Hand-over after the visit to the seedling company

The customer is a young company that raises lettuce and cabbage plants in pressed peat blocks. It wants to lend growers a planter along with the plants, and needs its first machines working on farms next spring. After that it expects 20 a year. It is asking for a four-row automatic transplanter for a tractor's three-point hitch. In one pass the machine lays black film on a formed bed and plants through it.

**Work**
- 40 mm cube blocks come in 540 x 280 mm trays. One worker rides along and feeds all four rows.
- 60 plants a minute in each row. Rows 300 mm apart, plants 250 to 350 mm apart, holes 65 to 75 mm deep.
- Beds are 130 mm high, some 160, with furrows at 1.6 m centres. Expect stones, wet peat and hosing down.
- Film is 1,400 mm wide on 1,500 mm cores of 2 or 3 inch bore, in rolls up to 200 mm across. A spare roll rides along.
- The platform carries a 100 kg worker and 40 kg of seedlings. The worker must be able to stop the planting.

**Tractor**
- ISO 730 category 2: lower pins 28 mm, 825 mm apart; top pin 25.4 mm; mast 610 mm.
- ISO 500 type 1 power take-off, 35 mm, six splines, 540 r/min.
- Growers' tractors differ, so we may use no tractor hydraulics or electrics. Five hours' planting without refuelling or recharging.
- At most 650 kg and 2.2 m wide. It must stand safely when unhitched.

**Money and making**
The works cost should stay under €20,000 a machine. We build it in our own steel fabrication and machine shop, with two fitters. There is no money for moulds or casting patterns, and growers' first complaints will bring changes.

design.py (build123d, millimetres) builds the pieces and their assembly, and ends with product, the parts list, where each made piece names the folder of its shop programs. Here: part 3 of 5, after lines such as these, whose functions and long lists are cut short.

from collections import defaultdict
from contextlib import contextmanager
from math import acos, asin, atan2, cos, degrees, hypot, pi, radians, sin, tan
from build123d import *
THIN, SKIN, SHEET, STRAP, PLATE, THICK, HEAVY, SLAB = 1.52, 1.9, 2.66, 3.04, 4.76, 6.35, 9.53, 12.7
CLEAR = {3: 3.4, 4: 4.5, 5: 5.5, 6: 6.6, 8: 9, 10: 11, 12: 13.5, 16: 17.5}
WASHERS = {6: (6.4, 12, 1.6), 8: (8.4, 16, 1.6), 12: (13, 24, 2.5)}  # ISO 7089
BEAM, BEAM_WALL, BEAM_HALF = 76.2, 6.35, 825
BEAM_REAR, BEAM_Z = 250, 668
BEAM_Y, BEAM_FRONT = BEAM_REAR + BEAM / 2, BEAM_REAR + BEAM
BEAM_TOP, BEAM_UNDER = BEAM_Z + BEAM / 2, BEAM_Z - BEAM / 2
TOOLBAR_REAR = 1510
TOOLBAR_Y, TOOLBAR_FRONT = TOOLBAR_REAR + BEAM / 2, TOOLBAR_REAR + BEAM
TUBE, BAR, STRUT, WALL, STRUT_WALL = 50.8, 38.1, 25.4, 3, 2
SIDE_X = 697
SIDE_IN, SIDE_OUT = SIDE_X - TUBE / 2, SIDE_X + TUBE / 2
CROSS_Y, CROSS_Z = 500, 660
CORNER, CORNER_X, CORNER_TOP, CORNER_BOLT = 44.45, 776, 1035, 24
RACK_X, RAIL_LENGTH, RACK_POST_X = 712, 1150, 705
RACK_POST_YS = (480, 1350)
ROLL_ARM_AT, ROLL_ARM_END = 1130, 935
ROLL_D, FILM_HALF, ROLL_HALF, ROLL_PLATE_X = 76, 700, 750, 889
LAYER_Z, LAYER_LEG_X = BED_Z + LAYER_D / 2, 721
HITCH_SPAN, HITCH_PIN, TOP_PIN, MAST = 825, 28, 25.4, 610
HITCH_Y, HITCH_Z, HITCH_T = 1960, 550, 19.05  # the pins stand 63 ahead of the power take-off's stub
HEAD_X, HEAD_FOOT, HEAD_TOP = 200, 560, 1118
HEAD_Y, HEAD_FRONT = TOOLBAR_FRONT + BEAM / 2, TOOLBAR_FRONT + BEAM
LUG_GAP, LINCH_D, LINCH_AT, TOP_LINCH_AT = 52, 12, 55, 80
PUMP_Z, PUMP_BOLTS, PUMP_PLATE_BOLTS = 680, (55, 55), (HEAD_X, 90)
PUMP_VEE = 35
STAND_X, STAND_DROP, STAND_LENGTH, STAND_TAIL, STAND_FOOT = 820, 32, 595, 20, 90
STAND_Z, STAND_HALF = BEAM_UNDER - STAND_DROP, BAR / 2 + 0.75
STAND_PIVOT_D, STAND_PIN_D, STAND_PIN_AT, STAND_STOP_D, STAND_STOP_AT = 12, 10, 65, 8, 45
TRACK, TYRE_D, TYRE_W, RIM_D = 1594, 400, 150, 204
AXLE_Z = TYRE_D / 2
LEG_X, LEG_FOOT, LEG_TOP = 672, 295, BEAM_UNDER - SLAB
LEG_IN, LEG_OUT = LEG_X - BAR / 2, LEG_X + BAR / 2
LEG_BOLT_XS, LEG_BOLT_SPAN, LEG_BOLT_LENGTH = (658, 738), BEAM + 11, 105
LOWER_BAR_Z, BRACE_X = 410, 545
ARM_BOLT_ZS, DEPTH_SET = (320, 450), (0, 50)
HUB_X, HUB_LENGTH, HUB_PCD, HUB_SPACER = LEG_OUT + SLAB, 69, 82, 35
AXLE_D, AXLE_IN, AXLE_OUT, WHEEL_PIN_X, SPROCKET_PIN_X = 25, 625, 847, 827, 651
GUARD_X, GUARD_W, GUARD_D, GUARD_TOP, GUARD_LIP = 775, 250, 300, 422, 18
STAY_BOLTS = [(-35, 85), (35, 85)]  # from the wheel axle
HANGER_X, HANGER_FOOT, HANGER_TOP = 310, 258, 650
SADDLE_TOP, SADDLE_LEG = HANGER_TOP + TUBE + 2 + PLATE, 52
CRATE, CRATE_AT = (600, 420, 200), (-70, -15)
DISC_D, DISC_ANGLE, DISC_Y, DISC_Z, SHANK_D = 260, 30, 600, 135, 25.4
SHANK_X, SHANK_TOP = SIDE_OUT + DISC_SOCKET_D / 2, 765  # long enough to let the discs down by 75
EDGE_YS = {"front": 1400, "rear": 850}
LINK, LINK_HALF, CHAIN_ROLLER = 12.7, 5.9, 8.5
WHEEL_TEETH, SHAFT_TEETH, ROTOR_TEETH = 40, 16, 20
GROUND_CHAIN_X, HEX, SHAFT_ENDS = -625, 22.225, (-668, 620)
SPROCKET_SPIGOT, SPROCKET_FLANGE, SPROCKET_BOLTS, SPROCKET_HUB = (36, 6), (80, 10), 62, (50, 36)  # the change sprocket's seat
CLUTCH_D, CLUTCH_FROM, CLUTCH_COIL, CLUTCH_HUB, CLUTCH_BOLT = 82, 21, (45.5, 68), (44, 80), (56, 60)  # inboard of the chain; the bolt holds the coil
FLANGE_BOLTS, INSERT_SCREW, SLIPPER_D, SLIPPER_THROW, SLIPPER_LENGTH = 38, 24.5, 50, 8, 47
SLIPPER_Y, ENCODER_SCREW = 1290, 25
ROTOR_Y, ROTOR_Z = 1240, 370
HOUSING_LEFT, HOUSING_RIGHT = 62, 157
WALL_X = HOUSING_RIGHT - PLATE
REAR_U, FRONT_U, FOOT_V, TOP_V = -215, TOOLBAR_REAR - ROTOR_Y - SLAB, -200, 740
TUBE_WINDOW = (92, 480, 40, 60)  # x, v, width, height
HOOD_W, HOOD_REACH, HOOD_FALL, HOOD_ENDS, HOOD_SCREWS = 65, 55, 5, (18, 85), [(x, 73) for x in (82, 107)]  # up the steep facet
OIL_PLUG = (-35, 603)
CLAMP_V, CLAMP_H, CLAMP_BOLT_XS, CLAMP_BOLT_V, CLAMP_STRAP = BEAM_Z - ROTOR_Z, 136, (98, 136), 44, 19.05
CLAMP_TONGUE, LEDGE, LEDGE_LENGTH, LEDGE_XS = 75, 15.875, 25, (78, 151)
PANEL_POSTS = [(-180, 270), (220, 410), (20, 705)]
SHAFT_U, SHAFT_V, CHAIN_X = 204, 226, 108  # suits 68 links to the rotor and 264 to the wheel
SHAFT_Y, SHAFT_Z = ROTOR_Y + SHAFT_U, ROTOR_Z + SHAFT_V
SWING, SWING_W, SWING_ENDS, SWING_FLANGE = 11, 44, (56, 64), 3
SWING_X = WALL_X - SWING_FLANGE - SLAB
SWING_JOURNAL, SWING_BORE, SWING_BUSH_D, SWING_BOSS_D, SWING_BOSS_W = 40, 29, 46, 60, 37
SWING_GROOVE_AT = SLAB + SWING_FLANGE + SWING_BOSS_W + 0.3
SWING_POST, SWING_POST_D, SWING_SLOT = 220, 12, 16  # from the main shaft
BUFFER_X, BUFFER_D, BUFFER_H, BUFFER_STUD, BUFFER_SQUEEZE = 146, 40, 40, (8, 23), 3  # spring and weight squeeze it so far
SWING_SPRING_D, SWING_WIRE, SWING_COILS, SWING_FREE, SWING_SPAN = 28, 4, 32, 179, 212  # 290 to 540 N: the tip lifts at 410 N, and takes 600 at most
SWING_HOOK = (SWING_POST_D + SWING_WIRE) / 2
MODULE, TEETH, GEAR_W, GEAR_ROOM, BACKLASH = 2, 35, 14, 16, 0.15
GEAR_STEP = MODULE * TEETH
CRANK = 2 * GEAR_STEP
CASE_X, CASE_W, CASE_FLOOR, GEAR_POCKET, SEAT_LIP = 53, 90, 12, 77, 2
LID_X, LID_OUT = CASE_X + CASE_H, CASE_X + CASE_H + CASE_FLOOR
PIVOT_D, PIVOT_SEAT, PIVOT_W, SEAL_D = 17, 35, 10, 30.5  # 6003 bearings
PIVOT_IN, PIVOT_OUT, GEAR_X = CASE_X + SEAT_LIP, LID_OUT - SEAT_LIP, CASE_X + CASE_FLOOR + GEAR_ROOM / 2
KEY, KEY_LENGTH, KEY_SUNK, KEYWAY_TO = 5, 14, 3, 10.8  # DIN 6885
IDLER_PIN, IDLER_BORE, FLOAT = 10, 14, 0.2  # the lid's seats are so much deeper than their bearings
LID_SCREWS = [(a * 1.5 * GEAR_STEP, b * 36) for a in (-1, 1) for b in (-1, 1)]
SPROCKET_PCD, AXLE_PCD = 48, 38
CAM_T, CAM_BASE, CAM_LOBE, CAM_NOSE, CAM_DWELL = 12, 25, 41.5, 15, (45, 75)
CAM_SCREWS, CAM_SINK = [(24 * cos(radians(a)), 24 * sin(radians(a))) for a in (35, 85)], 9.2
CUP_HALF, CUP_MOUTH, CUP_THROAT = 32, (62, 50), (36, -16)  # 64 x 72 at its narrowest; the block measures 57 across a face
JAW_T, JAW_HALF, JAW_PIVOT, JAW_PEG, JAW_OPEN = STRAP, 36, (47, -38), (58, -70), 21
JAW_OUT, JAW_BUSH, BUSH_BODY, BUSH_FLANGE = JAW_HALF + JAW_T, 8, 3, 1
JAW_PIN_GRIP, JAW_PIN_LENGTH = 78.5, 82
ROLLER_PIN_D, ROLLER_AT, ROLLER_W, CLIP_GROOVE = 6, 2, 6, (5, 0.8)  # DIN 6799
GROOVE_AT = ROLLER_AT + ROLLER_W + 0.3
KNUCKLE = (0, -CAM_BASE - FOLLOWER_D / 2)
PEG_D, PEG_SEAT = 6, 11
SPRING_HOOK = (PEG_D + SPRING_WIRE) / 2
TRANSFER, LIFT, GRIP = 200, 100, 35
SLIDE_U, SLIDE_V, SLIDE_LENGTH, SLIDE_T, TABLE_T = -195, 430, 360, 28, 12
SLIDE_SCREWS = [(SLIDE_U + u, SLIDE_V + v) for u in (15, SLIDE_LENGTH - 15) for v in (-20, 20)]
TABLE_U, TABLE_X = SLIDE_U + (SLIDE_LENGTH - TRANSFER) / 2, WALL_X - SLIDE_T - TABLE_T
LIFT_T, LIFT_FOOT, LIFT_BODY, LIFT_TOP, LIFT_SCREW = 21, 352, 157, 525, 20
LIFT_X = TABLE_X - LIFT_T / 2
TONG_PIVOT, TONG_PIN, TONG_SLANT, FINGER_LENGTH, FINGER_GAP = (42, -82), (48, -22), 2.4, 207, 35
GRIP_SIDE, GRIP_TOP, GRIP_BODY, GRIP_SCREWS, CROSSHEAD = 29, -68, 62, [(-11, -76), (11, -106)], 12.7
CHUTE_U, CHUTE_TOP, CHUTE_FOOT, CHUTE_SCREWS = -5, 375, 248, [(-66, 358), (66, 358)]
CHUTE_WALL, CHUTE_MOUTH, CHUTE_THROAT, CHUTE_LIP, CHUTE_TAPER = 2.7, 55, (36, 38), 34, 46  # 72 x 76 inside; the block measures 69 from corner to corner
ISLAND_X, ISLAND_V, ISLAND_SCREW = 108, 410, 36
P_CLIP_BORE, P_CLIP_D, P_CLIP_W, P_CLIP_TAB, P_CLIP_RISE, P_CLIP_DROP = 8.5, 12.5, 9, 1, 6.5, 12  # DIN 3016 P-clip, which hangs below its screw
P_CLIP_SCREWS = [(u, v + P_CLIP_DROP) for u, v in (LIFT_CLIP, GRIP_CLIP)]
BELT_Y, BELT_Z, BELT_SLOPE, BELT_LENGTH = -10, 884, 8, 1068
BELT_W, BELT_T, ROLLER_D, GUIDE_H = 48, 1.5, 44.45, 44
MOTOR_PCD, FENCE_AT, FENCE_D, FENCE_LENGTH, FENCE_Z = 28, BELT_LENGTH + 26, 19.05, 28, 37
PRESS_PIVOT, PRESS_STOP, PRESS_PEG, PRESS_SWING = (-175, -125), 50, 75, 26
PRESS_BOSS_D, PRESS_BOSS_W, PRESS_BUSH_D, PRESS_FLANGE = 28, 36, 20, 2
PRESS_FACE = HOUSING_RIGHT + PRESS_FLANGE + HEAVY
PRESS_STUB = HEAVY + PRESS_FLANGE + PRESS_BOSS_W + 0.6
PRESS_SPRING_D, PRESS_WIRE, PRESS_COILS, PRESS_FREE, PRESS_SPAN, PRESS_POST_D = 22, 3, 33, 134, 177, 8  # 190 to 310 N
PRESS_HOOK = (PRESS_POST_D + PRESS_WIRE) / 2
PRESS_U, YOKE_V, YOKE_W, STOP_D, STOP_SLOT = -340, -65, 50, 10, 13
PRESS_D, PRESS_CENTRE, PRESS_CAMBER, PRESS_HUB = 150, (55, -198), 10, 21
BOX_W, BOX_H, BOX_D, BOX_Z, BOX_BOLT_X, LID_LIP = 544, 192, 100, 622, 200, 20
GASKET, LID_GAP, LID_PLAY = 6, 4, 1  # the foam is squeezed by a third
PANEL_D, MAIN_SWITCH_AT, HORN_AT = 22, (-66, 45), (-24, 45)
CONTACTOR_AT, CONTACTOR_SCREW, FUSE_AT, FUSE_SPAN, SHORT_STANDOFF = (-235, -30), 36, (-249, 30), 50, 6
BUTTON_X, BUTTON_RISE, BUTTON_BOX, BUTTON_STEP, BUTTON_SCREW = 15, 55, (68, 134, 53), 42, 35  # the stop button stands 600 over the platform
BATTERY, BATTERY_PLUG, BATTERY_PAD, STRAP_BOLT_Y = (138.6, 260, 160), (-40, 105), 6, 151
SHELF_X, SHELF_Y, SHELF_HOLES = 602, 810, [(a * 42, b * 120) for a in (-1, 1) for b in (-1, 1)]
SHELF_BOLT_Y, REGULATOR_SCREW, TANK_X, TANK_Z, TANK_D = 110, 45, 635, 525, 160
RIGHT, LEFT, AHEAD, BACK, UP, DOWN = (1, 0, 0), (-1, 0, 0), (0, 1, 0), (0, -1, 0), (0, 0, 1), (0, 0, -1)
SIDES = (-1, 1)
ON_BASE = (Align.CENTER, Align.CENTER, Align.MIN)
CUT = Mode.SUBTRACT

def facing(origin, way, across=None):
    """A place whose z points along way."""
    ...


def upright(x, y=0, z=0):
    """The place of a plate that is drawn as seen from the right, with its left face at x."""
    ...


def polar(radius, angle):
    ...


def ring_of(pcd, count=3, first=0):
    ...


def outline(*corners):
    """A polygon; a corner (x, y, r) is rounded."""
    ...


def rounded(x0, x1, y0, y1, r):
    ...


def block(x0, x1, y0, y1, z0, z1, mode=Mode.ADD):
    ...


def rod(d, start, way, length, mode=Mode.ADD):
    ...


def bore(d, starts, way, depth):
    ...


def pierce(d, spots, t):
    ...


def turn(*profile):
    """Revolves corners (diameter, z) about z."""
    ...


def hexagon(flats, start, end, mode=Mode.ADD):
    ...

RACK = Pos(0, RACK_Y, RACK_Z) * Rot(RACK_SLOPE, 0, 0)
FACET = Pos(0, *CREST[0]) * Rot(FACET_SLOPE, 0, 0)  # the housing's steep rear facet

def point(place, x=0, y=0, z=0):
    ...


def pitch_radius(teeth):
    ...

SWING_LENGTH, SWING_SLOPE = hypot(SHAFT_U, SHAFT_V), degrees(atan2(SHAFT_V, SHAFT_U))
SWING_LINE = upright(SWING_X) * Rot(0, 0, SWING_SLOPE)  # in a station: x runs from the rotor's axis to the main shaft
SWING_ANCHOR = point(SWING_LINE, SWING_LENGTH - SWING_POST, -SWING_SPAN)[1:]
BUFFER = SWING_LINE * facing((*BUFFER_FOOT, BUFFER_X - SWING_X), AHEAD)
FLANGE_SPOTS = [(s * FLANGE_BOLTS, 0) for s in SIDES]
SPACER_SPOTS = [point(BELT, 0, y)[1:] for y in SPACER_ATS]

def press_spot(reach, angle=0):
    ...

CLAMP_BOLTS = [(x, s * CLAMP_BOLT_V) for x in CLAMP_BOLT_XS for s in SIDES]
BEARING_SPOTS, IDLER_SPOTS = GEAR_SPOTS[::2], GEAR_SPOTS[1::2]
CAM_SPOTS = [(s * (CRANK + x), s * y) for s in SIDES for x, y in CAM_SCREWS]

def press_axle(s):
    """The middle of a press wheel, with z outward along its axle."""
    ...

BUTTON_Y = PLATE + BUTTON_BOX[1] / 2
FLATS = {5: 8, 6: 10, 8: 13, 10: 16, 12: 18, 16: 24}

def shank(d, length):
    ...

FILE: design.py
def stand_pin():
    """z = 0 is the face of its knob."""
    d, length = STAND_PIN_D - 0.05, 2 * (STAND_HALF + HEAVY) + 7
    with BuildPart() as part:
        turn((0, -length), (d - 2, -length), (d, 2 - length), (d, 0), (16, 0), (16, 4), (12, 7), (12, 12), (22, 16), (22, 21, 3), (0, 21))
    return part.part


def crate():
    w, d, h = CRATE
    with BuildPart() as part:
        for inset, floor, mode in ((0, 0, Mode.ADD), (3, 4, CUT)):
            loft([Plane.XY.offset(z) * rounded(i - w / 2, w / 2 - i, i - d / 2, d / 2 - i, 22 - inset) for z, i in ((floor, 16 + inset), (h, 7 + inset))], ruled=True, mode=mode)
        with BuildSketch(Plane.XY.offset(h - 22)):
            RectangleRounded(w, d, 26)
            RectangleRounded(w - 18, d - 18, 20, mode=CUT)
        extrude(amount=22)
        for z, high in ((0, 10), (h - 46, 3)):  # foot band, and the rib under the rim
            i = 16 - 9 * z / h
            with BuildSketch(Plane.XY.offset(z)):
                RectangleRounded(w - 2 * i + 8, d - 2 * i + 8, 26)
                RectangleRounded(w - 2 * i - 2, d - 2 * i - 2, 21, mode=CUT)
            extrude(amount=high)
        for turned, wide, deep in ((0, w, d), (90, d, w), (180, w, d), (270, d, w)):  # ribs beside the corners
            rib = outline((deep / 2 - 17, 5), (deep / 2 - 12, 5), (deep / 2 - 1, h - 20), (deep / 2 - 9, h - 20))
            for s in SIDES:
                extrude(Rot(0, 0, turned) * (Plane.YZ.offset(s * (wide / 2 - 46)) * rib), 1.5, both=True)
        for plane, count in ((Plane.XZ, 30), (Plane.YZ, 18)):
            with BuildSketch(plane):
                with Locations((0, 76)):
                    with GridLocations(16, 46, count, 3):
                        Rectangle(7, 30)
            extrude(amount=w, both=True, mode=CUT)
    return part.part


def sprocket(teeth, hub, length):
    """z = 0 is the chain's middle; the side plates ride on the shoulders."""
    r = pitch_radius(teeth)
    with BuildSketch() as wheel:
        Circle(r + 3)
        with PolarLocations(r, teeth):
            Circle(CHAIN_ROLLER / 2 + 0.1, mode=CUT)
            Polygon((-1, -4.2), (4, -5.6), (4, 5.6), (-1, 4.2), align=None, mode=CUT)
    extrude(wheel.sketch, 3.6, both=True)
    rod(2 * (r - LINK_HALF), (0, 0, -6), UP, 12)
    rod(hub, (0, 0, 0), DOWN, length)


def wheel_sprocket():
    spigot, seat = SPROCKET_SPIGOT
    with BuildPart() as part:
        sprocket(WHEEL_TEETH, SPROCKET_FLANGE[0], seat)
        bore(spigot, [(0, 0, 6)], DOWN, 12)
        bore(CLEAR[8], [(*p, 6) for p in ring_of(SPROCKET_BOLTS, first=90)], DOWN, 12)
    return part.part


SHAFT_SCREW, DRIVE_HUB, DRIVE_SCREW = CLUTCH_HUB[1] - 6, 24, 15  # where their set screws sit, from the chain's middle


def hex_bore(hub, screw):
    hexagon(HEX + 0.1, -hub, 34, CUT)
    bore(6, [(0, 22, -screw)], BACK, 22)


def shaft_sprocket():
    """With the two toothed halves of its clutch, which a spring parts when the coil is dead."""
    with BuildPart() as part:
        sprocket(SHAFT_TEETH, *CLUTCH_HUB)
        rod(CLUTCH_D - 2, (0, 0, -CLUTCH_FROM), DOWN, CLUTCH_COIL[0] - CLUTCH_FROM - 0.5)
        hex_bore(CLUTCH_HUB[1], SHAFT_SCREW)
    return part.part


def clutch_coil():
    """With the torque arm that reaches the toolbar."""
    (start, end), (along, rise), reach = CLUTCH_COIL, CLUTCH_BOLT, TOOLBAR_REAR - SHAFT_Y
    with BuildPart() as part:
        rod(CLUTCH_D, (0, 0, -start), DOWN, end - start)
        extrude(Plane.XY.offset(-end) * outline((0, -30), (reach - 12, -rise - 10), (reach, -rise - 10), (reach, 10 - rise), (30, 0)), 3)
        block(reach - 3, reach, -rise - 10, 10 - rise, -end, 10 - along)
        bore(CLUTCH_HUB[0] + 0.2, [(0, 0, -start)], DOWN, end - start)
        bore(CLEAR[6], [(reach, -rise, -along)], LEFT, 3)
    return part.part


def drive_sprocket():
    with BuildPart() as part:
        sprocket(ROTOR_TEETH, 44, DRIVE_HUB)
        turn((0, 6), (64, 6), (64, 14), (58, 14), (58, 18), (50, 18), (50, 28), (40, 28), (40, 34), (0, 34))  # friction plate, disc spring and setting nut
        hex_bore(DRIVE_HUB, DRIVE_SCREW)
    return part.part


def rotor_sprocket():
    with BuildPart() as part:
        sprocket(ROTOR_TEETH, 62, CHAIN_X - LID_OUT)
        bore(27, [(0, 0, 6)], DOWN, 40)
        bore(CLEAR[6], [(*p, 6) for p in ring_of(SPROCKET_PCD)], DOWN, 40)
    return part.part


def chain(first, second, span):
    """Round a sprocket at the origin and one at x = span."""
    a, b = pitch_radius(first), pitch_radius(second)
    lean = degrees(acos((a - b) / span))
    ends = lambda grow, s: (Vector(polar(a + grow, s * lean)), Vector(span, 0) + Vector(polar(b + grow, s * lean)))
    with BuildSketch() as plates:
        for grow, mode in ((LINK_HALF, Mode.ADD), (-LINK_HALF, CUT)):
            with BuildLine():
                (p, q), (r, t) = ends(grow, 1), ends(grow, -1)
                Line(p, q)
                ThreePointArc(q, (span + b + grow, 0), t)
                Line(t, r)
                ThreePointArc(r, (-a - grow, 0), p)
            make_face(mode=mode)
    with BuildPart() as part:
        for z in (-6, 3.9):
            extrude(Plane.XY.offset(z) * plates.sketch, 2.1)
        runs = [ends(0, s) for s in SIDES]
        with Locations(*[p + (q - p).normalized() * k * LINK for p, q in runs for k in range(3, int((q - p).length / LINK) - 2)]):
            Cylinder(CHAIN_ROLLER / 2, 7.8)
    return part.part


def bearing_flange():
    with BuildPart() as part:
        with BuildSketch():
            SlotCenterToCenter(2 * FLANGE_BOLTS, 24)
            Circle(29)
        extrude(amount=8)
        rod(54, (0, 0, 0), UP, 20)
        with BuildPart(mode=CUT):
            turn((0, 0), (34.4, 0), (34.4, 5), (44.1, 5), (44.1, 17), (34.4, 17), (34.4, 20), (0, 20))
        pierce(CLEAR[8], FLANGE_SPOTS, 8)
    return part.part


def bearing_insert():
    with BuildPart() as part:
        turn((0, 0), (34, 0), (34, 5.05), (44, 5.05), (44, 16.95), (34, 16.95), (34, 29), (0, 29))
        hexagon(HEX + 0.04, 0, 29, CUT)
        bore(5, [(0, 17, INSERT_SCREW)], BACK, 17)
    return part.part


def encoder():
    with BuildPart() as part:
        with BuildSketch():
            SlotCenterToCenter(2 * ENCODER_SCREW, 10, rotation=90)
            Circle(22)
        extrude(amount=4)
        rod(41, (0, 0, 0), UP, 22)
        pierce(16, [(0, 0)], 4)
        pierce(CLEAR[4], [(0, s * ENCODER_SCREW) for s in SIDES], 4)
    return part.part


def encoder_magnet():
    with BuildPart() as part:
        shank(6, 9)
        hexagon(FLATS[6], 0, 6)
    return part.part


def parallel_key():
    with BuildPart() as part:
        with BuildSketch(Plane.YZ.offset(PIVOT_D / 2 - KEY_SUNK)):
            SlotOverall(KEY_LENGTH, KEY, rotation=90)
        extrude(amount=KEY)
    return part.part


def jaw_pin():
    groove, end = -JAW_PIN_GRIP, -JAW_PIN_LENGTH
    with BuildPart() as part:
        turn((0, end), (5.95, end), (5.95, groove - 0.75), (5, groove - 0.75), (5, groove), (5.95, groove), (5.95, 0), (9, 0), (9, 1.5), (0, 1.5))
    return part.part


def spring_post(d, length, thread):
    with BuildPart() as part:
        shank(d, thread)
        hexagon(FLATS[d], 0, d / 4 + 1)
        turn((0, 0), (d, 0), (d, length), (d + 2, length), (d + 2, length + 1.5), (0, length + 1.5))
    return part.part


def press_bush():
    with BuildPart() as part:
        turn((16, -PRESS_BOSS_W), (PRESS_BUSH_D, -PRESS_BOSS_W), (PRESS_BUSH_D, 0), (26, 0), (26, PRESS_FLANGE), (16, PRESS_FLANGE))
    return part.part


def swing_bush():
    with BuildPart() as part:
        turn((SWING_JOURNAL, -SWING_FLANGE), (SWING_BUSH_D + 6, -SWING_FLANGE), (SWING_BUSH_D + 6, 0), (SWING_BUSH_D, 0), (SWING_BUSH_D, SWING_BOSS_W), (SWING_JOURNAL, SWING_BOSS_W))
    return part.part


def swing_buffer():
    """z = 0 is its seat."""
    with BuildPart() as part:
        shank(*BUFFER_STUD)
        rod(BUFFER_D, (0, 0, 0), UP, BUFFER_H)
    return part.part


def tube_clip():
    """z = 0 is the panel; its screw stands at the origin, and the tubes run along x below it."""
    with BuildPart() as part:
        extrude(rounded(-P_CLIP_W / 2, P_CLIP_W / 2, -P_CLIP_DROP - 1, P_CLIP_W / 2, 1), P_CLIP_TAB)
        rod(P_CLIP_D, (-P_CLIP_W / 2, -P_CLIP_DROP, P_CLIP_RISE), RIGHT, P_CLIP_W)
        bore(P_CLIP_BORE, [(-P_CLIP_W / 2, -P_CLIP_DROP, P_CLIP_RISE)], RIGHT, P_CLIP_W)
        pierce(CLEAR[4], [(0, 0)], P_CLIP_TAB)
    return part.part


def grommet():
    """z = 0 is the sheet's outer face."""
    w, h = TUBE_WINDOW[2] / 2, TUBE_WINDOW[3] / 2
    with BuildPart() as part:
        for grow, z, depth, mode in ((3, 0, 2, Mode.ADD), (0, 0, -SKIN, Mode.ADD), (0.6, -SKIN, -2, Mode.ADD), (-2, 2, -SKIN - 4, CUT)):
            extrude(Plane.XY.offset(z) * rounded(-w - grow, w + grow, -h - grow, h + grow, 5 + grow), depth, mode=mode)
    return part.part


def lid_gasket():
    with BuildPart() as part:
        with BuildSketch():
            Rectangle(BOX_W - 1, BOX_H - 1)
            Rectangle(BOX_W - 21, BOX_H - 21, mode=CUT)
        extrude(amount=GASKET)
    return part.part


def battery_pad():
    with BuildPart() as part:
        Box(40, BATTERY[1] - 20, BATTERY_PAD, align=ON_BASE)
    return part.part


def barrel_switch(d, inside, outside):
    with BuildPart() as part:
        rod(d, (0, 0, -inside), UP, inside + outside)
        hexagon(d + 5, 0, 4)
    return part.part


def transfer_barrel():
    start, end = (SLIDE_LENGTH - TRANSFER) / 2 - 40, (SLIDE_LENGTH + TRANSFER) / 2 + 40
    with BuildPart() as part:
        block(0, SLIDE_LENGTH, -30, 30, -SLIDE_T, 0)
        for end_switch in (start + 40, end - 40):
            block(end_switch - 11, end_switch + 11, 30, 35, -10, -4)
        block(start, end, -7, 7, -SLIDE_T, -22, CUT)
        block(start, end, -13, 13, -22, -12, CUT)
        bore(5, [(u - SLIDE_U, v - SLIDE_V, 0) for u, v in SLIDE_SCREWS], DOWN, 10)
    return part.part


def transfer_table():
    with BuildPart() as part:
        block(-40, 40, -30, 30, -SLIDE_T - TABLE_T, -SLIDE_T - 0.1)
        block(-40, 40, -6.95, 6.95, -SLIDE_T - 1, -21)
        block(-40, 40, -12.95, 12.95, -21.95, -12.05)
        bore(4, [(0, s * LIFT_SCREW, -SLIDE_T - TABLE_T) for s in SIDES], UP, 11)
    return part.part


def lift_body():
    with BuildPart() as part:
        extrude(rounded(-LIFT_T / 2, LIFT_T / 2, -27, 27, 2), LIFT_BODY)
        for switch in (22, 22 + LIFT / 2):
            block(-LIFT_T / 2 - 4, 0, 14, 20, switch - 11, switch + 11)
        bore(16, [(0, s * 13, 8) for s in SIDES], UP, LIFT + 27)
        bore(8.1, [(0, s * 13, 8) for s in SIDES], UP, LIFT_BODY)
        bore(CLEAR[4], [(-LIFT_T / 2, 0, SLIDE_V + s * LIFT_SCREW - LIFT_FOOT) for s in SIDES], RIGHT, LIFT_T)
    return part.part


def lift_rods():
    top = LIFT_TOP - LIFT_FOOT
    with BuildPart() as part:
        block(-10, 10, -27, 27, LIFT_BODY + 1, top)
        for s in SIDES:
            rod(15.9, (0, s * 13, 8), UP, 27)
            rod(8, (0, s * 13, 8), UP, LIFT_BODY)
        bore(4, [(0, s * 12, top) for s in SIDES], DOWN, 10)
    return part.part


def grip_body():
    with BuildPart() as part:
        half = GRIP_SIDE / 2
        extrude(Plane.XY.offset(GRIP_TOP) * rounded(-half, half, -half, half, 1), -GRIP_BODY)
        bore(16, [(0, 0, GRIP_TOP - 8)], DOWN, GRIP + 10)
        bore(8.1, [(0, 0, GRIP_TOP)], DOWN, 8)
        bore(CLEAR[3], [(x, -half, z) for x, z in GRIP_SCREWS], AHEAD, GRIP_SIDE)
    return part.part


def grip_rod():
    under, piston = TONG_PIN[1] - CROSSHEAD / 2, GRIP_TOP - 8
    with BuildPart() as part:
        turn((0, piston - 10), (15.9, piston - 10), (15.9, piston), (8, piston), (8, under), (5, under), (5, under + 12), (0, under + 12))
    return part.part


def valve_island():
    with BuildPart() as part:
        block(-42, 42, -28, 28, 0, 4)
        block(-30, 30, -28, 0, 0, 58)
        for x in (-18, 0, 18):
            block(x - 8, x + 8, 0, 28, 0, 54)
        pierce(CLEAR[4], [(s * ISLAND_SCREW, 0) for s in SIDES], 4)
    return part.part


def gearmotor():
    with BuildPart() as part:
        turn((0, -32), (36, -32), (36, 0), (22, 0), (22, 2), (0, 2))
        extrude(Plane.XY.offset(-72) * rounded(-21, 21, -21, 21, 5), 40)
        bore(8.1, [(0, 0, 2)], DOWN, 10)
        bore(12.1, [(0, 0, -8)], DOWN, 8)
        bore(3, [(*p, 0) for p in ring_of(MOTOR_PCD, 4, 45)], DOWN, 8)
    return part.part


def gearmotor_shaft():
    with BuildPart() as part:
        turn((0, -15.95), (12, -15.95), (12, -8.05), (7.98, -8.05), (7.98, 20), (0, 20))
        block(3.5, 5, -4, 4, 5, 20, CUT)
    return part.part


def conveyor_belt():
    with BuildPart() as part:
        with BuildSketch():
            with Locations((BELT_LENGTH / 2, 0)):
                SlotCenterToCenter(BELT_LENGTH, ROLLER_D + 2 * BELT_T)
                SlotCenterToCenter(BELT_LENGTH, ROLLER_D, mode=CUT)
        extrude(amount=BELT_W / 2, both=True)
    return part.part


def flanged_bush(inside, outside):
    with BuildPart() as part:
        turn((inside, -BUSH_BODY), (outside, -BUSH_BODY), (outside, 0), (outside + 4, 0), (outside + 4, BUSH_FLANGE), (inside, BUSH_FLANGE))
    return part.part


def press_wheel():
    with BuildPart() as part:
        turn((0, -19), (40, -19), (44, -6), (105, -6), (110, -17), (PRESS_D, -17, 9), (PRESS_D, 17, 9), (110, 17), (105, 6), (44, 6), (40, 19), (17.1, 19), (17.1, 10), (26.1, 10), (26.1, -14), (0, -14))
    return part.part


def press_spindle():
    with BuildPart() as part:
        turn((0, -13.95), (26, -13.95), (26, 9.95), (17, 9.95), (17, PRESS_HUB), (8, PRESS_HUB), (8, 4), (0, 4))
    return part.part


def compressor():
    with BuildPart() as part:
        extrude(rounded(-70, 70, -70, 70, 14), 150)
        for s in SIDES:
            with Locations(facing((0, 0, 80), (*polar(1, 90 + s * PUMP_VEE), 0), UP)):
                Cylinder(38, 190, align=ON_BASE)
                with Locations(*[(0, 0, reach) for reach in range(110, 175, 16)]):
                    Cylinder(54, 5, align=ON_BASE)
                with Locations((0, 0, 185)):
                    Box(90, 100, 35, align=ON_BASE)
        turn((124, 150), (130, 150), (160, 260), (154, 260))  # guard round the drive shaft's joint
        bore(35.2, [(0, 0, 150)], DOWN, 20)
        bore(60.2, [(0, 0, 130)], DOWN, 30)
        bore(8, [(a * PUMP_BOLTS[0], b * PUMP_BOLTS[1], 0) for a in SIDES for b in SIDES], UP, 18)
    return part.part


def compressor_shaft():
    """ISO 500 type 1: 35 mm, six splines."""
    with BuildPart() as part:
        turn((0, 100.1), (60, 100.1), (60, 129.9), (34.9, 129.9), (34.9, 224), (29, 228), (0, 228))
        with Locations((0, 0, 160)):
            with PolarLocations(18, 6):
                Box(7, 7, 70, align=ON_BASE, mode=CUT)
    return part.part


def receiver():
    """Hangs by two feet; the origin is under the shelf's middle."""
    x, z = TANK_X - SHELF_X, TANK_Z - BEAM_UNDER + THICK
    with BuildPart() as part:
        revolve(facing((x, -30, z), AHEAD) * (Plane.XZ * outline((0, -200), (TANK_D / 2, -200, 55), (TANK_D / 2, 200, 55), (0, 200))), Axis((x, 0, z), AHEAD))
        for y in (-120, 120):
            block(-54, 56, y - 12, y + 12, -20, 0)
            block(-10, 56, y - 3, y + 3, -45, 0)
        bore(8, [(*p, 0) for p in SHELF_HOLES], DOWN, 16)
    return part.part


def regulator():
    with BuildPart() as part:
        block(-18, 18, -54, 54, 0, 5)
        block(-30, 22, -32, 32, 0, 62)
        rod(36, (0, 8, 62), UP, 45)
        rod(40, (22, 8, 38), RIGHT, 18)
        block(-12, 12, -32, -14, 62, 92)
        pierce(CLEAR[6], [(0, s * REGULATOR_SCREW) for s in SIDES], 5)
    return part.part


def hose_coupling():
    with BuildPart() as part:
        rod(12, (0, 0, 0), DOWN, 10)
        hexagon(17, 0, 5)
        block(-9, 9, -8, 8, 5, 23)
        rod(13, (0, 0, 14), RIGHT, 26)
    return part.part


def battery():
    w, d, h = BATTERY
    with BuildPart() as part:
        extrude(Plane.XZ * rounded(-w / 2, w / 2, 0, h, 10), d / 2, both=True)
        rod(22, (*BATTERY_PLUG, h), UP, 12)
    return part.part


def contactor():
    with BuildPart() as part:
        block(-22, 22, -42, 42, 0, 4)
        block(-22, 22, -29, 29, 0, 62)
        pierce(CLEAR[4], [(0, s * CONTACTOR_SCREW) for s in SIDES], 4)
    return part.part


def fuse_holder():
    with BuildPart() as part:
        block(-6, FUSE_SPAN + 6, -8, 8, 0, 4)
        block(6, FUSE_SPAN - 6, -8, 8, 0, 62)
        pierce(CLEAR[4], [(0, 0), (FUSE_SPAN, 0)], 4)
    return part.part


def panel_head(inside, *front):
    """A barrel for a 22 mm hole, with its bezel on z = 0."""
    turn((0, -inside), (PANEL_D, -inside), (PANEL_D, 0), (29, 0), (29, 10), *front)


def stop_button():
    with BuildPart() as part:
        panel_head(12, (20, 10), (20, 14), (40, 14), (40, 24, 7), (0, 26))
    return part.part


def start_button():
    with BuildPart() as part:
        panel_head(12, (24, 10), (24, 8), (0, 8))
    return part.part


def rotary_head(inside):
    with BuildPart() as part:
        panel_head(inside, (0, 10))
        block(-4, 4, -13, 13, 10, 22)
    return part.part


def horn():
    with BuildPart() as part:
        panel_head(30, (8, 10), (8, 6), (0, 6))
    return part.part


def button_box():
    w, d, h = BUTTON_BOX
    with BuildPart() as part:
        extrude(rounded(-w / 2, w / 2, -d / 2, d / 2, 6), h)
        bore(PANEL_D, [(0, k * BUTTON_STEP, h) for k in (-1, 0, 1)], DOWN, 14)
        pierce(4, [(0, s * BUTTON_SCREW) for s in SIDES], 10)
    return part.part


# ---------------------------------------------------------------- the machine, in the order in which it is built
places, bodies = defaultdict(list), defaultdict(list)
joins, joints, loops, couples, followers, springs, stops, drives, tools, cables = ([] for _ in range(10))
standard, steps = {}, [[]]
SCREWS = {"Bolt": "ISO4017", "Cap screw": "ISO4762", "Button screw": "ISO7380", "Set screw": "ISO4026", "Countersunk screw": "ISO10642"}
NUTS = {"Nut": "ISO4032", "Lock nut": "ISO7040", "Thin nut": "ISO4035"}


def axis_of(place, way=UP):
    return tuple(Vector(point(place, *way)) - place.position)


def place_copy(piece, place, body="frame"):
    places[piece].append(place)
    bodies[body].append(name := f"{piece}-{len(places[piece])}")
    return name


def step(names, way, travel):
    """way: where they come from, several moves outward, or the word for a chain that is closed in place."""
    how = {"in_place": way} if isinstance(way, str) else {"path": way} if isinstance(way, list) else {"from": way, "travel": travel}
    steps[-1].append({"put": list(names), **how})


def fit(piece, place, way=UP, travel=100, body="frame", **joined):
    """Places one copy, gives it its step, and joins it: weld=[others], press=[others]."""
    step([name := place_copy(piece, place, body)], way, travel)
    joins.extend([name, other, kind] for kind, others in joined.items() for other in others)
    return name


def fit_unit(parts, way, travel=100):
    """The parts of one bought unit go in together."""
    step(names := [place_copy(*part) for part in parts], way, travel)
    return names


def fasten(piece, spots, way, frame, body, travel, then):
    """then: the further moves by which they leave a tight place."""
    out = axis_of(frame, way)
    return fit_unit([(piece, frame * facing(p, way), body) for p in spots], [tuple(Vector(out) * travel), *then] if then else out, travel)


def washers(d, spots, way, frame=Pos(), body="frame", travel=25, then=()):
    standard[piece := f"Washer M{d}"] = f"ISO7089 M{d}"
    return fasten(piece, spots, way, frame, body, travel, then)


def screws(kind, d, length, spots, way, frame=Pos(), body="frame", then=(), washer=False):
    if washer:
        washers(d, spots, way, frame, body, length + 5, then)
        spots = [tuple(Vector(p) + Vector(way) * WASHERS[d][2]) for p in spots]
    standard[piece := f"{kind} M{d}x{length}"] = f"{SCREWS[kind]} M{d}x{length}"
    return fasten(piece, spots, way, frame, body, length + 5, then)


def nuts(kind, size, spots, way, frame=Pos(), body="frame", travel=25, then=()):
    standard[piece := f"{kind} M{size}"] = f"{NUTS[kind]} M{size}"
    return fasten(piece, spots, way, frame, body, travel, then)


@contextmanager
def group(name, way, travel=200):
    """What is fitted inside is built on the bench, and then goes in as one."""
    steps.append([])
    yield
    inside = steps.pop()
    steps[-1].append({"group": name, "steps": inside})
    step([f"@{name}"], way, travel)


def joint(name, kind, on, at, axis, **more):
    joints.append({"name": name, "type": kind, "on": on, "moves": name, "at": at, "axis": axis, **more})


def drive(name, by, rated, peak, speed):
    drives.append({"joint": name, "by": by, "rated": rated, "peak": peak, "speed": speed})


def ball_bearing(size, place, way, inner_body, outer_body, seat):
    inner, outer = fit_unit([(f"Inner ring {size}", place, inner_body), (f"Outer ring {size}", place, outer_body)], way, 80)
    joins.append([outer, seat, "press"])
    return inner


def hex_bearing(face, s, body, comes_from=None):
    """Its flange lies on a face that looks to the side s; its set screw is underneath. Gives its place."""
    place = facing(face, (s, 0, 0), (0, -s, 0))
    fit_unit([("Bearing flange", place, "frame"), ("Bearing insert", place, body)], (comes_from or s, 0, 0), 40)
    return place


def lock_inserts(bearings, body):
    screws("Set screw", 5, 6, [point(place, 0, HEX / 2 + 6, INSERT_SCREW) for place in bearings], DOWN, body=body)


def clinch(spots, way, sheet, frame):
    joins.extend([name, sheet, "press"] for name in fasten("Clinch nut", spots, way, frame, "frame", 8, ()))


def hook_spring(piece, hook, a, b, first, second, way):
    """Between the middles of two posts."""
    along = (Vector(b) - Vector(a)).normalized()
    start, end = tuple(Vector(a) - along * hook), tuple(Vector(b) + along * hook)
    copy = fit(piece, facing(start, tuple(along), along.cross(Vector(way))), way, 30, first)
    springs.append({"copy": copy, "from": [first, start], "to": [second, end]})


def hand(s):
    return "right" if s > 0 else "left"


def turned_for(s):
    return Rot(0, 0, 90 - 90 * s)


BUTTON_STAND = RACK * Pos(BUTTON_X, 0, BAR / 2)
BUTTONS = BUTTON_STAND * Pos(0, BUTTON_Y, BUTTON_RISE + PLATE)


def weld_frame():
    beam = fit("Rear beam", upright(0, BEAM_Y, BEAM_Z))
    sides = [fit("Side member", facing((s * SIDE_X, BEAM_FRONT, BEAM_Z), AHEAD), AHEAD, weld=[beam]) for s in SIDES]
    toolbar = fit("Toolbar", upright(0, TOOLBAR_Y, BEAM_Z), AHEAD, weld=sides)
    fit("Cross tube", upright(0, CROSS_Y, CROSS_Z), weld=sides)
    fit("Bearing hanger", upright(-SIDE_IN, SHAFT_Y, SHAFT_Z), RIGHT, weld=sides[:1])
    rails, posts = [], []
    for s, side in zip(SIDES, sides):
        out, left_face = (s, 0, 0), lambda x, t: x if s > 0 else -x - t
        fit("Beam cap", facing((s * (BEAM_HALF - STRAP), BEAM_Y, BEAM_Z), out), out, weld=[beam])
        fit("Corner post", Pos(s * CORNER_X, BEAM_Y, BEAM_TOP), weld=[beam])
        fit("Hanger saddle", facing((s * HANGER_X, BEAM_REAR, SADDLE_TOP), BACK), BACK, weld=[beam])
        for y in (DISC_Y, *EDGE_YS.values()):
            fit("Disc socket", Pos(s * SHANK_X, y, BEAM_UNDER + 6) * turned_for(s), out, weld=[side])
        for x in (-STAND_HALF - HEAVY, STAND_HALF):
            fit("Stand cheek", upright(s * STAND_X + x, TOOLBAR_Y, STAND_Z), DOWN, weld=[toolbar])
        fit("Laying roller leg", upright(left_face(LAYER_LEG_X, HEAVY), TOOLBAR_Y, BEAM_Z), DOWN, weld=[toolbar])
        fit("Film hanger", upright(left_face(ROLL_PLATE_X, SLAB), TOOLBAR_Y, BEAM_Z), out, weld=[toolbar])
        props = [fit(piece, Pos(s * RACK_POST_X, y, BEAM_TOP), weld=[side]) for piece, y in zip(("Rear rack post", "Front rack post"), RACK_POST_YS)]
        rails.append(fit("Rack rail", RACK * facing((s * RACK_X, 0, 0), AHEAD), weld=props))
        arm = fit("Roll arm", RACK * facing((0, ROLL_ARM_AT, BAR), out), weld=rails[-1:])
        fit("Roll plate", RACK * upright(left_face(ROLL_PLATE_X, SLAB), ROLL_ARM_AT, 1.5 * BAR), weld=[arm])
        posts.append(fit("Head post", Pos(s * HEAD_X, HEAD_Y, HEAD_FOOT), AHEAD, weld=[toolbar]))
        fit("Head gusset", upright(s * HEAD_X - HEAVY / 2, TOOLBAR_Y, BEAM_Z), BACK, weld=[toolbar, posts[-1]])
        plate = fit("Hitch plate", upright(left_face(HITCH_SPAN / 2 - HITCH_T, HITCH_T), TOOLBAR_Y, BEAM_Z), AHEAD, weld=[toolbar])
        fit("Lower pin", facing((s * HITCH_SPAN / 2, HITCH_Y, HITCH_Z), out, (0, s, 0)), (-s, 0, 0), weld=[plate])
    rack = fit("Rack bar", RACK * upright(0), axis_of(RACK), weld=rails)
    fit("Button stand", BUTTON_STAND, axis_of(RACK), weld=[rack])
    bar = fit("Head bar", upright(0, HEAD_Y, HEAD_TOP - TUBE / 2), weld=posts)
    for x in (-LUG_GAP / 2 - HEAVY, LUG_GAP / 2):
        fit("Top lug", upright(x, HEAD_Y, HEAD_TOP), weld=[bar])


def fit_carriage():
    for s in SIDES:
        inner, outer = (Pos(s * x, BEAM_Y, BEAM_TOP) for x in LEG_BOLT_XS)
        fit("U-bolt", inner, [(0, 0, 16), (0, -150, 0)])  # laid flat under the rack bar, and swung down
        steps[-1][-1]["turn"] = {"at": point(inner, z=5), "axis": AHEAD, "angle": s * 90}
        fit("U-bolt", outer, UP, LEG_BOLT_LENGTH + 5)
    with group("carriage", DOWN):
        bar = fit("Lower bar", upright(0, BEAM_Y, LOWER_BAR_Z))
        for s in SIDES:
            leg = fit("Leg", Pos(s * LEG_X, BEAM_Y, LEG_FOOT) * turned_for(s), (s, 0, 0), weld=[bar])
            for z in ARM_BOLT_ZS:
                fit("Leg sleeve", facing((s * LEG_IN, BEAM_Y, z), (s, 0, 0)), (s, 0, 0), 50, weld=[leg])
            plate = fit("Leg plate", Pos(s * LEG_X, BEAM_Y, LEG_TOP) * turned_for(s), weld=[leg])
            fit("Leg gusset", facing((s * LEG_OUT, BEAM_Y + s * SLAB / 2, LEG_TOP), (0, -s, 0), (s, 0, 0)), (s, 0, 0), weld=[leg, plate])
            fit("Brace", Pos(s * BRACE_X, BEAM_Y, LOWER_BAR_Z + BAR / 2))
        screws("Bolt", 6, 14, [(s * BRACE_X, BEAM_Y, LOWER_BAR_Z + BAR / 2 + THICK) for s in SIDES], UP)
    nuts("Lock nut", 10, [(s * x, BEAM_Y + b * LEG_BOLT_SPAN / 2, LEG_TOP) for s in SIDES for x in LEG_BOLT_XS for b in SIDES], DOWN)
    screws("Bolt", 6, 14, [(s * BRACE_X, CROSS_Y, CROSS_Z - BAR / 2 - THICK) for s in SIDES], DOWN)

def fit_wheel(s):
    body, out, inward = f"{hand(s)} wheel", (s, 0, 0), (-s, 0, 0)
    axle_line = facing((0, 0, AXLE_Z), out)
    at = lambda x: axle_line * Pos(0, 0, x)
    with group(f"{body} arm", out):
        hub = fit("Wheel hub", at(HUB_X))
        rings = [ball_bearing(6205, at(HUB_X + 15 + HUB_SPACER), inward, body, "frame", hub)]
        fit("Hub spacer", at(HUB_X + 15), inward)
        rings.append(ball_bearing(6205, at(HUB_X), inward, body, "frame", hub))
        fit("Wheel arm", upright(LEG_OUT if s > 0 else -HUB_X, 0, AXLE_Z), inward)
        screws("Bolt", 8, 25, [(*p, LEG_OUT) for p in ring_of(HUB_PCD)], DOWN, axle_line, washer=True)
        axle = fit("Wheel axle", at(AXLE_IN), out, 200, body, press=rings)
        fit("Axle collar", at(HUB_X - 28), inward, 110, body)
        screws("Set screw", 6, 8, [(0, AXLE_D / 2 + 8, HUB_X - 21)], AHEAD, axle_line, body)
        if s < 0:
            fit("Sprocket hub", at(AXLE_IN), inward, 60, body)
            fit("Sprocket pin", axle_line * facing((-25, 0, SPROCKET_PIN_X), RIGHT), AHEAD, 60, body, press=[axle])
        _, rubber = fit_unit([("Rim", at(TRACK / 2), body), ("Tyre", at(TRACK / 2), body)], out, 130)
        fit("Wheel pin", axle_line * facing((-20, 0, WHEEL_PIN_X), RIGHT), AHEAD, 45, body, press=[axle])
    screws("Bolt", 12, 70, [(s * LEG_IN, BEAM_Y, z) for z in ARM_BOLT_ZS], inward)
    washers(12, [(s * HUB_X, BEAM_Y, z) for z in ARM_BOLT_ZS], out)
    nuts("Lock nut", 12, [(s * (HUB_X + WASHERS[12][2]), BEAM_Y, z) for z in ARM_BOLT_ZS], out)
    with group(f"{hand(s)} mudguard", UP):
        guard = fit("Mudguard", facing((s * GUARD_X, 0, GUARD_TOP), DOWN))
        fit("Mudguard stay", turned_for(s) * upright(LEG_OUT - THICK, 0, AXLE_Z), DOWN, weld=[guard])
    screws("Bolt", 8, 16, [(s * (LEG_OUT - THICK), y, AXLE_Z + z) for y, z in STAY_BOLTS], inward)
    joint(body, "hinge", "frame", (s * TRACK / 2, 0, AXLE_Z), LEFT)
    return rubber


def equip_jaw(cup, s, jaw_copy, body):
    """Its two bushes go in from within, and the spring's post from the left."""
    for k in SIDES:
        fit("Jaw bush", cup * facing((k * JAW_HALF, s * JAW_PIVOT[0], JAW_PIVOT[1]), (-k, 0, 0)), (-k, 0, 0), 10, body, press=[jaw_copy])
    spot = cup * facing((-JAW_OUT, s * JAW_PEG[0], JAW_PEG[1]), LEFT)
    fit("Jaw post", spot, LEFT, 15, body)
    nuts("Lock nut", PEG_D, [(0, 0, -JAW_T)], DOWN, spot, body, 14)


def build_duckbill(name, cup, cam):
    """Gives its axle."""
    front, rear = f"{name} front jaw", f"{name} rear jaw"
    face = CUP_HALF + SHEET
    cheek = fit("Cup wall", cup * facing((face, 0, 0), LEFT, BACK), body=name)
    axle = fit("Cup axle", cup * upright(face) * Rot(0, 0, 90), RIGHT, 30, name, weld=[cheek])
    other = fit("Cup wall", cup * upright(-face), LEFT, 80, name, weld=[cheek])
    for s in SIDES:
        fit("Cup skirt", cup * turned_for(-s) * facing((0, -CUP_THROAT[0], 0), BACK), DOWN, 60, name, weld=[cheek, other])
    pin = cup * upright(JAW_OUT, *KNUCKLE)
    with group(front, DOWN, 60):
        knuckle = fit("Front jaw", cup, body=front)
        fit("Roller pin", pin, RIGHT, 10, front, weld=[knuckle])
        with group(f"{name} roller", RIGHT, 15):
            roller = fit("Cam roller", pin * Pos(0, 0, ROLLER_AT), body=front)
            fit("Cam bush", pin * Pos(0, 0, ROLLER_AT), RIGHT, 10, front, press=[roller])
        fit("Pin clip", pin * Pos(0, 0, GROOVE_AT + 0.05) * Rot(0, 0, -90), UP, 15, front)
        equip_jaw(cup, 1, knuckle, front)
    with group(rear, (0, -0.8, -0.6), 70):
        toe = fit("Rear jaw", cup, body=rear)
        equip_jaw(cup, -1, toe, rear)
    pins = [cup * upright(JAW_PIN_GRIP / 2, s * JAW_PIVOT[0], JAW_PIVOT[1]) for s in SIDES]
    fit_unit([("Jaw pin", p, name) for p in pins], RIGHT, JAW_PIN_LENGTH + 5)
    fit_unit([("Pin clip", p * Pos(0, 0, -JAW_PIN_GRIP - 0.72) * Rot(0, 0, -90), name) for p in pins], UP, 15)
    hook_spring("Jaw spring", SPRING_HOOK, *[point(cup, -JAW_OUT - PEG_SEAT, s * JAW_PEG[0], JAW_PEG[1]) for s in (1, -1)], front, rear, LEFT)
    joint(front, "hinge", name, point(cup, 0, *JAW_PIVOT), RIGHT, range=[0, JAW_OPEN])
    joint(rear, "hinge", name, point(cup, 0, -JAW_PIVOT[0], JAW_PIVOT[1]), LEFT, range=[0, JAW_OPEN])
    followers.append({"joint": front, "between": [roller, cam], "toward": -1})
    followers.append({"joint": rear, "between": [toe, knuckle], "toward": -1})
    return axle


def build_rotor(row, station, angle):
    """Gives the sprocket that turns it."""
    rotor, swing, arm = f"{row} rotor", f"{row} swing", 90 - angle
    at = lambda x, spot=(0, 0): station * upright(x) * Rot(0, 0, arm) * Pos(*spot)
    level = lambda x, spot=(0, 0): upright(*point(at(x, spot))) * Rot(0, 0, 90)  # keyway up
    cups = {s: f"{row} cup {k}" for s, k in ((1, "A"), (-1, "B"))}
    on_axis = {-CRANK: cups[-1], 0: swing, CRANK: cups[1]}
    case = fit("Rotor case", at(CASE_X), body=rotor)
    for p in BEARING_SPOTS:
        ball_bearing(6003, at(PIVOT_IN, p), RIGHT, on_axis[p[0]], rotor, case)
    cams = {s: fit("Cam", at(CASE_X - CAM_T, (s * CRANK, 0)) * turned_for(s), LEFT, 20, rotor) for s in cups}
    screws("Countersunk screw", 4, 20, [(*p, (CAM_SINK - 2.24 * 4) / 2) for p in CAM_SPOTS], DOWN, at(CASE_X - CAM_T), rotor)
    axles, idlers = {}, {}
    for s, cup in cups.items():
        spot, idler = (s * CRANK, 0), f"{cup} idler"
        with group(cup, LEFT, 70):
            axles[s * CRANK] = build_duckbill(cup, Pos(point(at(0, spot))), cams[s])
        fit("Key", level(GEAR_X, spot), UP, 12, cup, press=[axles[s * CRANK]])
        planet = fit("Gear", level(GEAR_X, spot), RIGHT, 40, cup)
        fit("Idler pin", at(CASE_X, (s * GEAR_STEP, 0)), RIGHT, 45, rotor, press=[case])
        mesh = upright(*point(at(GEAR_X, (s * GEAR_STEP, 0)))) * Rot(0, 0, 2 * arm + 90 - 180 / TEETH)
        with group(idler, RIGHT, 45):
            idlers[idler] = fit("Idler", mesh, body=idler)
            fit("Idler bush", mesh * Pos(0, 0, FLOAT - GEAR_ROOM / 2), RIGHT, 20, idler, press=[idlers[idler]])
        joint(idler, "hinge", rotor, point(mesh), LEFT)
        joint(cup, "hinge", rotor, point(at(0, spot)), LEFT)
        couples.append({"follows": cup, "drive": idler, "ratio": -1, "between": [planet, idlers[idler]]})
    with group(f"{rotor} lid", RIGHT, 60):
        lid = fit("Rotor lid", at(LID_X), body=rotor)
        for p in BEARING_SPOTS:
            ball_bearing(6003, at(LID_X, p), LEFT, on_axis[p[0]], rotor, lid)
        wheel = fit("Rotor sprocket", at(CHAIN_X), RIGHT, 30, rotor)
        screws("Cap screw", 6, 30, [(*p, 6) for p in ring_of(SPROCKET_PCD)], UP, at(CHAIN_X), rotor)
        axles[0] = fit("Rotor axle", level(SWING_X), RIGHT, 90, swing)
        fit("Key", level(GEAR_X), UP, 12, swing, press=[axles[0]])
        sun = fit("Gear", level(GEAR_X), LEFT, 40, swing)
    screws("Cap screw", 5, 20, [(*p, 0) for p in LID_SCREWS], UP, at(LID_OUT), rotor)
    for k, body in on_axis.items():  # the end screw clamps inner rings and gear against the axle's shoulder
        end, way = (at(PIVOT_OUT, (k, 0)), UP) if k else (at(PIVOT_IN), DOWN)
        fit("End washer", end * facing((0, 0, 0), way), axis_of(end, way), 10, body)
        screws("Button screw", 8, 12, [(0, 0, 2 * way[2])], way, end, body)
    joint(rotor, "hinge", swing, point(station, GEAR_X), LEFT)
    couples.extend({"follows": idler, "drive": rotor, "ratio": 1, "between": [gear, sun]} for idler, gear in idlers.items())
    return wheel


def fit_swing_arm(row, station, angle, plate, buffer):
    """The rotor is bolted to its arm on the bench, hung in the housing, and let down on its buffer. Gives the rotor's sprocket."""
    swing, line = f"{row} swing", station * SWING_LINE
    journal, post_at = line * Pos(SWING_LENGTH, 0), line * Pos(SWING_LENGTH - SWING_POST, 0, SLAB)
    with group(f"{row} rotor", [(-48, 0, 0), (0, 0, -150), (-300, 0, 0)]):
        wheel = build_rotor(row, station, angle)
        with group(swing, RIGHT, 30):
            arm = fit("Swing arm", line, body=swing)
            fit("Swing journal", journal, RIGHT, 30, swing, weld=[arm])
        screws("Bolt", 6, 25, [(SWING_X + SLAB, *p) for p in ring_of(AXLE_PCD, first=90)], RIGHT, station, swing)
    fit("Swing clip", journal * Pos(0, 0, SWING_GROOVE_AT + 0.05), RIGHT, 15, swing, snap=[f"Swing journal-{len(places['Swing journal'])}"])
    post = fit("Swing post", post_at, RIGHT, 25, swing)
    fit("Swing anchor", station * upright(HOUSING_RIGHT, *SWING_ANCHOR), RIGHT, 25)
    nuts("Lock nut", 10, [(WALL_X, *SWING_ANCHOR)], LEFT, station, travel=18)
    x = HOUSING_RIGHT + SWING_SPRING_D / 2 + 1.5
    hook_spring("Swing spring", SWING_HOOK, point(station, x, *SWING_ANCHOR), point(post_at, z=x - SWING_X - SLAB), "frame", swing, RIGHT)
    joint(swing, "hinge", "frame", point(journal, z=SWING_GROOVE_AT - SWING_BOSS_W / 2), LEFT, range=[0, SWING])
    stops.extend({"joint": swing, "at": end, "between": pair} for end, pair in ((0, [arm, buffer]), (SWING, [post, plate])))
    return wheel


def build_slides(row, station, lifted):
    carriage, lift = f"{row} transfer", f"{row} lift"
    table, foot = station * upright(WALL_X, TABLE_U, SLIDE_V), station * Pos(LIFT_X, TABLE_U, LIFT_FOOT)
    across = fit_unit([("Transfer barrel", station * upright(WALL_X, SLIDE_U, SLIDE_V), "frame"), ("Transfer table", table, carriage)], UP)
    up = fit_unit([("Lift body", foot, carriage), ("Lift rods", foot * Pos(0, 0, lifted), lift)], LEFT, 40)
    screws("Cap screw", 4, 30, [(TABLE_X - LIFT_T, TABLE_U, SLIDE_V + s * LIFT_SCREW) for s in SIDES], LEFT, station, carriage)
    arm = station * Pos(0, TABLE_U, LIFT_TOP + lifted)
    fit("Lift arm", arm, UP, 40, lift)
    screws("Button screw", 4, 12, [(LIFT_X, s * 12, PLATE) for s in SIDES], UP, arm, lift)
    joint(carriage, "slide", "frame", point(table, z=-SLIDE_T), AHEAD, range=[0, TRANSFER])
    joint(lift, "slide", carriage, point(foot, z=LIFT_BODY), UP, range=[-lifted, LIFT - lifted])
    drive(carriage, across, 80, 100, 800)  # 16 bore at 0.4 and 0.5 MPa
    drive(lift, up, 160, 200, 500)  # two 16 bores


def build_tongs(row, tongs):
    lift, grip = f"{row} lift", f"{row} grip"
    middle = tongs * Pos(0, THICK + GRIP_SIDE / 2, 0)
    fit("Tong plate", tongs * facing((0, THICK, 0), BACK), body=lift)
    with group(f"{row} crosshead", AHEAD, 40):
        cylinder = fit_unit([("Grip body", middle, lift), ("Grip rod", middle, grip)], UP)
        fit("Crosshead", middle * Pos(0, 0, TONG_PIN[1]), UP, 20, grip)
    screws("Cap screw", 3, 35, [(x, THICK + GRIP_SIDE, z) for x, z in GRIP_SCREWS], AHEAD, tongs, lift)
    for s in SIDES:
        body = f"{row} {hand(s)} finger"
        pivot = tongs * facing((s * TONG_PIVOT[0], 0, TONG_PIVOT[1]), BACK)
        with group(body, BACK, 30):
            tip = fit(f"{hand(s).capitalize()} finger", tongs * facing((0, -0.3, 0), BACK), body=body)
            fit("Finger boss", pivot * Pos(0, 0, 0.05), BACK, 10, body, solder=[tip])
        fit("Finger pivot", pivot, BACK, 25, lift)
        fit("Finger pin", middle * facing((s * TONG_PIN[0], -CROSSHEAD / 2, TONG_PIN[1]), BACK), BACK, 30, grip)
        joint(body, "hinge", lift, point(tongs, s * TONG_PIVOT[0], -1, TONG_PIVOT[1]), (0, -s, 0), range=[0, 6])
        loops.append({"between": [body, grip], "type": "slot", "at": point(tongs, s * TONG_PIN[0], -1, TONG_PIN[1]), "axis": AHEAD, "along": tuple(Vector(s * TONG_SLANT, 0, -GRIP).normalized())})
    joint(grip, "slide", lift, point(middle, z=GRIP_TOP), DOWN, range=[0, GRIP])
    drive(grip, cylinder, 60, 75, 500)  # 16 bore on the rod's side
    tools.append({"on": tip, "at": point(tongs, 0, -24, 15 - FINGER_LENGTH), "payload_kg": 0.1})


def fit_press_wheels(row, station):
    """Spring and weight press the pair down with 115 N on its stop, 130 N on the bed and 140 N at the top."""
    arm, yoke_at = f"{row} press arm", station * Pos(0, PRESS_U, 0)
    stub_end = station * upright(PRESS_FACE - PRESS_STUB, *PRESS_PIVOT)
    with group(arm, RIGHT, 60):
        yoke = fit("Press yoke", yoke_at, body=arm)
        lever = fit("Press arm", station * facing((PRESS_FACE, 0, 0), LEFT, BACK), UP, 60, arm, weld=[yoke])
        fit("Press stub", stub_end, LEFT, 20, arm, weld=[lever])
        for s in SIDES:
            wheel, axle = f"{row} {hand(s)} press wheel", yoke_at * press_axle(s)
            fit_unit([("Press spindle", axle, arm), ("Press wheel", axle, wheel)], BACK, 120)
            screws("Bolt", 8, 16, [(0, 0, PRESS_HUB + PLATE)], UP, axle, arm)
            joint(wheel, "hinge", arm, point(axle), axis_of(axle))
    fit("End washer", stub_end * facing((0, 0, 0), DOWN), LEFT, 200, arm)
    screws("Button screw", 8, 12, [(0, 0, -2)], DOWN, stub_end, arm, then=[(-200, 0, 0)])
    (u, v), x = press_spot(PRESS_PEG), PRESS_FACE + 14.5
    stop = fit("Stop screw", station * upright(HOUSING_RIGHT, *press_spot(PRESS_STOP)), RIGHT, 30)
    fit("Arm post", station * upright(PRESS_FACE, u, v), RIGHT, 15, arm)
    fit("Housing post", station * upright(HOUSING_RIGHT, u, v + PRESS_SPAN), RIGHT, 15)
    nuts("Thin nut", 8, [(WALL_X, *press_spot(PRESS_STOP)), (WALL_X, u, v + PRESS_SPAN)], LEFT, station, travel=15, then=[(0, 0, -400)])
    hook_spring("Press spring", PRESS_HOOK, point(station, x, u, v + PRESS_SPAN), point(station, x, u, v), "frame", arm, RIGHT)
    joint(arm, "hinge", "frame", point(stub_end, z=PRESS_BOSS_W / 2), LEFT, range=[0, PRESS_SWING])
    stops.extend({"joint": arm, "at": end, "between": [lever, stop]} for end in (0, PRESS_SWING))


def fit_station(row, station, lifted, angle):
    """Gives the rotor's sprocket, and the place of the main shaft's bearing."""
    left = HOUSING_LEFT + SKIN
    with group(row, [(0, -30, 0), (0, 0, 1100)]):
        plate = fit("Housing plate", station * upright(WALL_X))
        for p in PANEL_POSTS:
            fit("Panel post", station * upright(left, *p), LEFT, weld=[plate])
        band = fit("Rear band", station * upright(left), LEFT, weld=[plate])
        boss = fit("Press boss", station * upright(HOUSING_RIGHT - PRESS_BOSS_W, *PRESS_PIVOT), RIGHT, 50, weld=[plate])
        swing_boss = fit("Swing boss", station * upright(WALL_X, SHAFT_U, SHAFT_V), RIGHT, 20, weld=[plate])
        clinch([(ISLAND_X + s * ISLAND_SCREW, REAR_U + SKIN, ISLAND_V) for s in SIDES], AHEAD, band, station)
        clinch([(*p, -SKIN) for p in HOOD_SCREWS], DOWN, band, station * FACET)
        cowl = fit("Front band", station * upright(left), LEFT, weld=[plate, band])
        clamp = fit("Clamp plate", station * facing((0, FRONT_U + SLAB, CLAMP_V), BACK), AHEAD, 30, weld=[plate, cowl])
        for x in LEDGE_XS:
            fit("Clamp ledge", station * facing((x, FRONT_U + SLAB, CLAMP_V + (BEAM + LEDGE) / 2), AHEAD), AHEAD, 30, weld=[clamp])
        fit("Bearing lug", station * upright(HOUSING_LEFT, SHAFT_U, SHAFT_V), LEFT, 30, weld=[clamp])
        fit("Buffer seat", station * BUFFER * Pos(0, 0, -HEAVY), LEFT, 50, weld=[plate])
        fit("Swing bush", station * upright(WALL_X, SHAFT_U, SHAFT_V), LEFT, 45, press=[swing_boss])
        fit("Press bush", station * upright(HOUSING_RIGHT, *PRESS_PIVOT), RIGHT, 45, press=[boss])
        fit("Grommet", station * facing((TUBE_WINDOW[0], REAR_U, TUBE_WINDOW[1]), BACK), BACK, 10, snap=[band])
        fit("Tube hood", station, BACK, 30)
        screws("Button screw", 4, 8, [(*p, SKIN) for p in HOOD_SCREWS], UP, station * FACET)
        screws("Bolt", 8, 12, [(HOUSING_RIGHT, *OIL_PLUG)], RIGHT, station)  # plugs the hole through which the lift's rods are oiled
        buffer = fit("Swing buffer", station * BUFFER, [axis_of(BUFFER, (0, 0, BUFFER_STUD[1] + 1)), (60, 0, 0)])
        wheel = fit_swing_arm(row, station, angle, plate, buffer)
        fit("Rotor switch", station * upright(HOUSING_RIGHT, -CRANK), RIGHT, 70)
        bearing = hex_bearing(point(station, HOUSING_LEFT, SHAFT_U, SHAFT_V), -1, "main shaft")
        screws("Bolt", 8, 16, [(*p, 8) for p in FLANGE_SPOTS], UP, bearing)  # left slack until the main shaft is through
        with group(f"{row} slides", LEFT):
            build_slides(row, station, lifted)
        screws("Button screw", 5, 12, [(HOUSING_RIGHT, *p) for p in SLIDE_SCREWS], RIGHT, station)
        with group(f"{row} panel", [(0, -48, lifted), (-150, 0, 0)]):
            panel = fit("Side panel", station * upright(HOUSING_LEFT))
            clinch([(left, CHUTE_U + u, v) for u, v in CHUTE_SCREWS], RIGHT, panel, station)
            faces = [station * facing((x, *p), (s, 0, 0), (0, s, 0)) for x, s, p in zip((left, HOUSING_LEFT), (1, -1), P_CLIP_SCREWS)]
            for face in faces:
                clinch([(0, 0, -SKIN)], DOWN, panel, face)
            for face in faces:
                fit("Tube clip", face, axis_of(face), 20)
                screws("Button screw", 4, 8, [(0, 0, P_CLIP_TAB)], UP, face)
        screws("Button screw", 5, 12, [(HOUSING_LEFT, *p) for p in PANEL_POSTS], LEFT, station)
        fit("Chute", station * Pos(0, CHUTE_U, CHUTE_FOOT), LEFT, 130)
        screws("Button screw", 4, 8, [(HOUSING_LEFT - CHUTE_WALL, CHUTE_U + u, v) for u, v in CHUTE_SCREWS], LEFT, station)
        fit("Valve island", station * facing((ISLAND_X, REAR_U, ISLAND_V), BACK), LEFT)
        screws("Button screw", 4, 8, [(ISLAND_X + s * ISLAND_SCREW, REAR_U - 4, ISLAND_V) for s in SIDES], BACK, station)
        fit_unit([("Conveyor spacer", station * upright(TUBE / 2 + SHEET, *p), "frame") for p in SPACER_SPOTS], LEFT, 130)
        screws("Bolt", 6, 16, [(HOUSING_RIGHT, *p) for p in SPACER_SPOTS], RIGHT, station)
        fit_press_wheels(row, station)
    behind = station * Pos(0, TOOLBAR_FRONT - ROTOR_Y + CLAMP_STRAP, CLAMP_V)
    fit("Clamp strap", behind * facing((0, 0, 0), BACK), AHEAD, 160)
    screws("Bolt", 10, 110, [(x, 0, v) for x, v in CLAMP_BOLTS], AHEAD, behind)
    return wheel, bearing
